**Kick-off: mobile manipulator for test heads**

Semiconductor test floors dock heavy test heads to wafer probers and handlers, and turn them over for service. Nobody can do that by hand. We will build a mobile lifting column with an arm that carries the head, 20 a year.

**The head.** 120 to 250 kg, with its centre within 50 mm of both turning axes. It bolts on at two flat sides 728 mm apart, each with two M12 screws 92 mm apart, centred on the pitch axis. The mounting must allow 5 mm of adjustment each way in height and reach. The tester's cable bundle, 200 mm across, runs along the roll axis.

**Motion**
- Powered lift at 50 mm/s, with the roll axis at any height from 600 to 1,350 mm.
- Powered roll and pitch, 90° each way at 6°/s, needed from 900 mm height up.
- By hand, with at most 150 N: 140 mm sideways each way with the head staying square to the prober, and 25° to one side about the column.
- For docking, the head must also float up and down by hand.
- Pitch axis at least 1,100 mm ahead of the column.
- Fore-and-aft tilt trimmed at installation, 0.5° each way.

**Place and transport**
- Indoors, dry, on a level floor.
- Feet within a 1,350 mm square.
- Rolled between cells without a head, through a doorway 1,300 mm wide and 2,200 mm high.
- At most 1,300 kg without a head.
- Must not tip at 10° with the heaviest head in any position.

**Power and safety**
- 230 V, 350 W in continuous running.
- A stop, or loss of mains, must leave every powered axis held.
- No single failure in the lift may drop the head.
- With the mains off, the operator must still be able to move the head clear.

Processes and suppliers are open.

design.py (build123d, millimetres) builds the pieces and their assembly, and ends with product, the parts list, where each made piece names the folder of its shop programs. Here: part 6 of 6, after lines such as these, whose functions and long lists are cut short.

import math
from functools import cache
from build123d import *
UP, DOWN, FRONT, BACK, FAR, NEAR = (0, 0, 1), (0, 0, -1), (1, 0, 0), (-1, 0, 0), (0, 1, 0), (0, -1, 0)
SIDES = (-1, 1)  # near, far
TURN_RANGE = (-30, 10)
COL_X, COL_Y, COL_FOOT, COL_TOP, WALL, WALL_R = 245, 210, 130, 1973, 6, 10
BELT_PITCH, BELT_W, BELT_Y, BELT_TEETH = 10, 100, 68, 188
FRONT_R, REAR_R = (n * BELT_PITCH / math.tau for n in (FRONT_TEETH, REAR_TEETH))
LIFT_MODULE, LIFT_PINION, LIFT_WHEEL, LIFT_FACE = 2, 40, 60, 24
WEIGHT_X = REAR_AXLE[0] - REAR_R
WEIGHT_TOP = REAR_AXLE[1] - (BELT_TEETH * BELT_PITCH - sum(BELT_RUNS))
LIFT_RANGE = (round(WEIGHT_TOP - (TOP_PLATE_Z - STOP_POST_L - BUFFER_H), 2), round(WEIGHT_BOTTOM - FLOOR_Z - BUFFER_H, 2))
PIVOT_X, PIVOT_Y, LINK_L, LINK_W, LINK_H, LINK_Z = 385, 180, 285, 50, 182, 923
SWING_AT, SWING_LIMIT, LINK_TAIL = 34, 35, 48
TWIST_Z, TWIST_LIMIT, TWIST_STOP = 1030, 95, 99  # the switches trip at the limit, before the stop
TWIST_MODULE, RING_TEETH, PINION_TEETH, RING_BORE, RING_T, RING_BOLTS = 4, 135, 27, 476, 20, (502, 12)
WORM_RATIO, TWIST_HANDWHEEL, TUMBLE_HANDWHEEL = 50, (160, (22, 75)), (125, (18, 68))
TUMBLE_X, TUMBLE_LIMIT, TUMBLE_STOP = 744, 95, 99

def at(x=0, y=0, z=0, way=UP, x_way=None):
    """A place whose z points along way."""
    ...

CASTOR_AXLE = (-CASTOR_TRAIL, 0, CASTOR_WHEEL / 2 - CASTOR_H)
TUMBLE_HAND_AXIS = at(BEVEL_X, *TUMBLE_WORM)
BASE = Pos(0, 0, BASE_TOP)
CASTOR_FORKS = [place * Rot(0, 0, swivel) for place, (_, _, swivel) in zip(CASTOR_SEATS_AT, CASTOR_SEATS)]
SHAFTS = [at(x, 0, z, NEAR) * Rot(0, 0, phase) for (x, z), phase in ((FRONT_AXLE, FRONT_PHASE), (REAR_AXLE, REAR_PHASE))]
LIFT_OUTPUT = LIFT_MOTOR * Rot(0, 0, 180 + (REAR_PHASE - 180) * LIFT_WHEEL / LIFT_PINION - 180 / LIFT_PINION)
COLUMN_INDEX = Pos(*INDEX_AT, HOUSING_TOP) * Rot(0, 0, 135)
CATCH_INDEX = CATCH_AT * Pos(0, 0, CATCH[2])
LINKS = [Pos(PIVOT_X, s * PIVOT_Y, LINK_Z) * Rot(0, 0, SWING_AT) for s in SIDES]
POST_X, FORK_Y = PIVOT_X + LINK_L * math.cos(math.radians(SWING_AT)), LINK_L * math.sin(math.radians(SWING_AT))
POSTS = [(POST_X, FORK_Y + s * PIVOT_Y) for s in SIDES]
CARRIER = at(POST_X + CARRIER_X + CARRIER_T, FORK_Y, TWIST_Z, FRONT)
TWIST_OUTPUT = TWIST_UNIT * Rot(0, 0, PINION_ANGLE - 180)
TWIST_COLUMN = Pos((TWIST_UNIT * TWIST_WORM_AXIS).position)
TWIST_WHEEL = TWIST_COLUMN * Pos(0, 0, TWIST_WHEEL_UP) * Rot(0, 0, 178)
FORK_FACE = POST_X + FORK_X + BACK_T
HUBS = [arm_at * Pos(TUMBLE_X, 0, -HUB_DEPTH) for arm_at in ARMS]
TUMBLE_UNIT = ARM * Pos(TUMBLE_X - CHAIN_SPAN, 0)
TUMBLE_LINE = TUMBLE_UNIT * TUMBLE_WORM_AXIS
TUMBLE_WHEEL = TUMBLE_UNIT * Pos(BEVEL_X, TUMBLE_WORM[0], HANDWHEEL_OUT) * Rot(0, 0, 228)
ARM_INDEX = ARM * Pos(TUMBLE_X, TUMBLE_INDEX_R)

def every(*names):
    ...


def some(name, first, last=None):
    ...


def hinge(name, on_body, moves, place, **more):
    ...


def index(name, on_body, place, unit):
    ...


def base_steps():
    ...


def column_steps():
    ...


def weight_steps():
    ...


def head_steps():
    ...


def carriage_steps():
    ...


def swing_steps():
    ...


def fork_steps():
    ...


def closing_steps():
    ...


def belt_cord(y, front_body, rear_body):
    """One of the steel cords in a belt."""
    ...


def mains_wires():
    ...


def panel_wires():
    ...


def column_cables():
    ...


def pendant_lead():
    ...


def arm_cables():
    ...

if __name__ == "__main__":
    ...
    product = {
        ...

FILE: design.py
        "joints": [
            hinge("turn", "base", "column", BASE, range=list(TURN_RANGE), holds_by=["Brake pad-1", "Deck-1"]),
            {"name": "lift", "type": "slide", "on": "column", "moves": "carriage", "at": [COL_X, 0, TWIST_Z], "axis": list(UP), "range": list(LIFT_RANGE)},
            hinge("swing", "carriage", "near link", LINKS[0], range=[-SWING_LIMIT - SWING_AT, SWING_LIMIT - SWING_AT], holds_by=["Swing pad-1", "Swing link-1"]),
            hinge("far swing", "carriage", "far link", LINKS[1]),
            hinge("post", "near link", "yoke", Pos(*POSTS[0], LINK_Z)),
            hinge("twist", "yoke", "fork", CARRIER, range=[-TWIST_STOP, TWIST_STOP]),
            hinge("tumble", "fork", "near plate", HUBS[0], range=[-TUMBLE_STOP, TUMBLE_STOP]),
            hinge("far tumble", "fork", "far plate", HUBS[1] * at(way=DOWN), holds_by="load"),  # the test head takes it along
            {"name": "weight", "type": "slide", "on": "column", "moves": "weight", "at": [WEIGHT_X, 0, WEIGHT_TOP], "axis": list(UP), "range": [-LIFT_RANGE[1], -LIFT_RANGE[0]]},
            index("turn index", "column", COLUMN_INDEX, "Column"),
            index("transport bolt", "carriage", CATCH_INDEX, "Catch"),  # every 75 of the lift; it holds the carriage while heads or weights are changed
            index("tumble index", "fork", ARM_INDEX, "Arm"),  # at every quarter turn
            hinge("front shaft", "column", "front shaft", SHAFTS[0]),
            hinge("rear shaft", "column", "rear shaft", SHAFTS[1]),
            hinge("lift output", "column", "lift output", LIFT_OUTPUT * at(way=DOWN)),
            hinge("twist output", "yoke", "twist output", TWIST_OUTPUT),
            hinge("twist worm", "yoke", "twist worm", TWIST_COLUMN),
            hinge("tumble output", "fork", "tumble output", TUMBLE_UNIT),
            hinge("tumble worm", "fork", "tumble worm", TUMBLE_LINE),
            hinge("tumble hand shaft", "fork", "tumble hand shaft", TUMBLE_UNIT * TUMBLE_HAND_AXIS),
            hinge("twist handwheel", "yoke", "twist handwheel", TWIST_WHEEL, holds_by="hand"),  # both wheels idle on their hubs while the motors run
            hinge("tumble handwheel", "fork", "tumble handwheel", TUMBLE_WHEEL, holds_by="hand"),
            *[hinge(f"castor swivel {k}", "base", f"castor fork {k}", place) for k, place in enumerate(CASTOR_FORKS, 1)],
            *[hinge(f"castor wheel {k}", f"castor fork {k}", f"castor wheel {k}", place * at(*CASTOR_AXLE, NEAR)) for k, place in enumerate(CASTOR_FORKS, 1)],
        ],
        "loops": [{"between": ["far link", "yoke"], "at": [*POSTS[1], LINK_Z], "axis": list(UP)}],
        "stops": [
            *[{"joint": "turn", "at": end, "between": ["Skirt-1", "Turn stop-1"]} for end in TURN_RANGE],
            {"joint": "lift", "at": LIFT_RANGE[0], "between": ["Weight roof-1", "Buffer-3"]},
            {"joint": "lift", "at": LIFT_RANGE[1], "between": ["Weight floor-1", "Buffer-1"]},
            {"joint": "lift", "at": LIFT_RANGE[1], "between": ["Stop arm-1", "Carriage buffer-1"]},
            *[{"joint": "twist", "at": s * TWIST_STOP, "between": ["Twist stop-3", stop]} for s, stop in zip(SIDES, some("Twist stop", 1, 2))],
            *[{"joint": "tumble", "at": s * TUMBLE_STOP, "between": ["Tumble peg-1", "Tumble stop-1"]} for s in SIDES],
            {"joint": "swing", "at": SWING_LIMIT - SWING_AT, "between": ["Swing link-1", "Swing stop-1"]},
            {"joint": "swing", "at": -SWING_LIMIT - SWING_AT, "between": ["Swing link-1", "Swing stop-1"]},
        ],
        "couples": [
            {"follows": "weight", "drive": "lift", "ratio": -1, "cable": True},
            {"follows": "front shaft", "drive": "lift", "ratio": math.degrees(1 / FRONT_R), "cable": True},
            {"follows": "rear shaft", "drive": "lift", "ratio": math.degrees(1 / REAR_R), "cable": True},
            {"follows": "lift output", "drive": "rear shaft", "ratio": -LIFT_WHEEL / LIFT_PINION, "between": ["Lift pinion-1", "Lift wheel-1"]},
            {"follows": "twist output", "drive": "twist", "ratio": -RING_TEETH / PINION_TEETH, "between": ["Twist pinion-1", "Gear ring-1"]},
            {"follows": "twist worm", "drive": "twist output", "ratio": WORM_RATIO, "between": ["Twist worm-1", "Twist output-1"], "unit": True},
            {"follows": "tumble output", "drive": "tumble", "between": ["Drive sprocket-1", "Hub sprocket-1"], "belt": "Chain-1"},
            {"follows": "tumble worm", "drive": "tumble output", "ratio": WORM_RATIO, "between": ["Tumble worm-1", "Tumble output-1"], "unit": True},
            {"follows": "tumble hand shaft", "drive": "tumble worm", "ratio": 2, "between": ["Tumble hand shaft-1", "Tumble worm-1"], "unit": True},
        ],
        "slings": [[belt, "carriage", "weight"] for belt in every("Belt")],
        "drives": [
            {"joint": "lift", "by": ["Lift motor-1", "Lift output-1"], "rated": 2700, "peak": 3000, "speed": 50, "brake": True},  # beyond what the counterweight balances
            {"joint": "twist", "by": ["Twist motor-1", "Twist worm-1"], "rated": 300, "peak": 450, "speed": 6, "brake": True},
            {"joint": "tumble", "by": ["Tumble motor-1", "Tumble worm-1"], "rated": 150, "peak": 200, "speed": 6, "brake": True},
        ],
        "tools": [{"on": "Head plate-1", "at": [FORK_FACE + TUMBLE_X + 50, FORK_Y, TWIST_Z], "payload_kg": 250}],  # the test head's centre lies within 50 of the axes
        "carries": [{"on": every("Head plate"), "newtons": 2450}],
        # 230 V, 2 A: inlet (switch, fuse) to the power supply; earth to its own stud, and from there to the supply's case and the column's foot plate.
        # 24 V, 14.6 A from the supply, through both stop relays in series, to the three drivers; the keys' interlock lets one axis run at a time.
        #   The brake chopper on the same rail takes what the lift gives back, up to 85 W with the fork empty.
        #   Driver-3: lift motor, 10 A, limited to 11.5, cable up the near duct. Driver-2: twist motor, 5 A, 8 peak, and Driver-1: tumble motor, 3 A, 5 peak,
        #   from the panel's junction box in one cable through the conduit, along the far link to the carrier's junction box, and through the twist bore to the one on the near arm.
        # 24 V, 2.5 A through the interface board's fuse: safety monitor, torque sensor, pendant, switches, brakes and relay coils.
        #   Both channels of the stop button go to the monitor. Its outputs feed the two relays' coils, the first also keys, brakes, clutch and lamps. After a stop or a loss of mains
        #   they stay open until the selector is turned to reset and let go, and they close only if both relays have dropped out.
        #   Each key runs through its limit switch (1, 3 lift; 4, 5 twist; the tumble switches) to its driver. A brake (0.4 A) lifts only while the key is held and the driver reports torque.
        #   Limit switch-2 opens over the lowest 250 of the lift: there the lift goes down, and the fork twists, only while the level switch finds the fork level.
        #   The selector, held at float, opens the lift's clutch (0.4 A) through the torque sensor's contact and the switch in the near arm's handle, so only with the head balanced within 160 N and a hand on the arm; the cable comes down the far duct.
        #   The safety catch stops the belts at 0.2 m/s, whatever has failed. Without power, each brake and the clutch open by their hand releases. Keys hold to run, so there are no encoders.
        "cables": [belt_cord(-BELT_Y, "column", "column"), belt_cord(BELT_Y, "front shaft", "rear shaft")] + mains_wires() + panel_wires() + column_cables() + pendant_lead() + arm_cables(),
        "order": base_steps() + column_steps() + weight_steps() + head_steps() + carriage_steps() + swing_steps() + fork_steps() + closing_steps(),
        "show": [
            {"move": {"lift": 380}, "seconds": 1.5},
            {"move": {"turn": -20, "swing": -55}, "seconds": 1.5},
            {"move": {"twist": 90}, "seconds": 1.5},
            {"move": {"twist": 0, "tumble": 90, "far tumble": 90}, "seconds": 1.5},
            {"move": {"lift": -250}, "seconds": 1.5},
            {"move": {"lift": 0, "turn": 0, "swing": 0, "tumble": 0, "far tumble": 0}, "seconds": 1.5},
        ],
        "spec": {"grams": 1_000_000, "volts": 230, "watts": 350},
    }
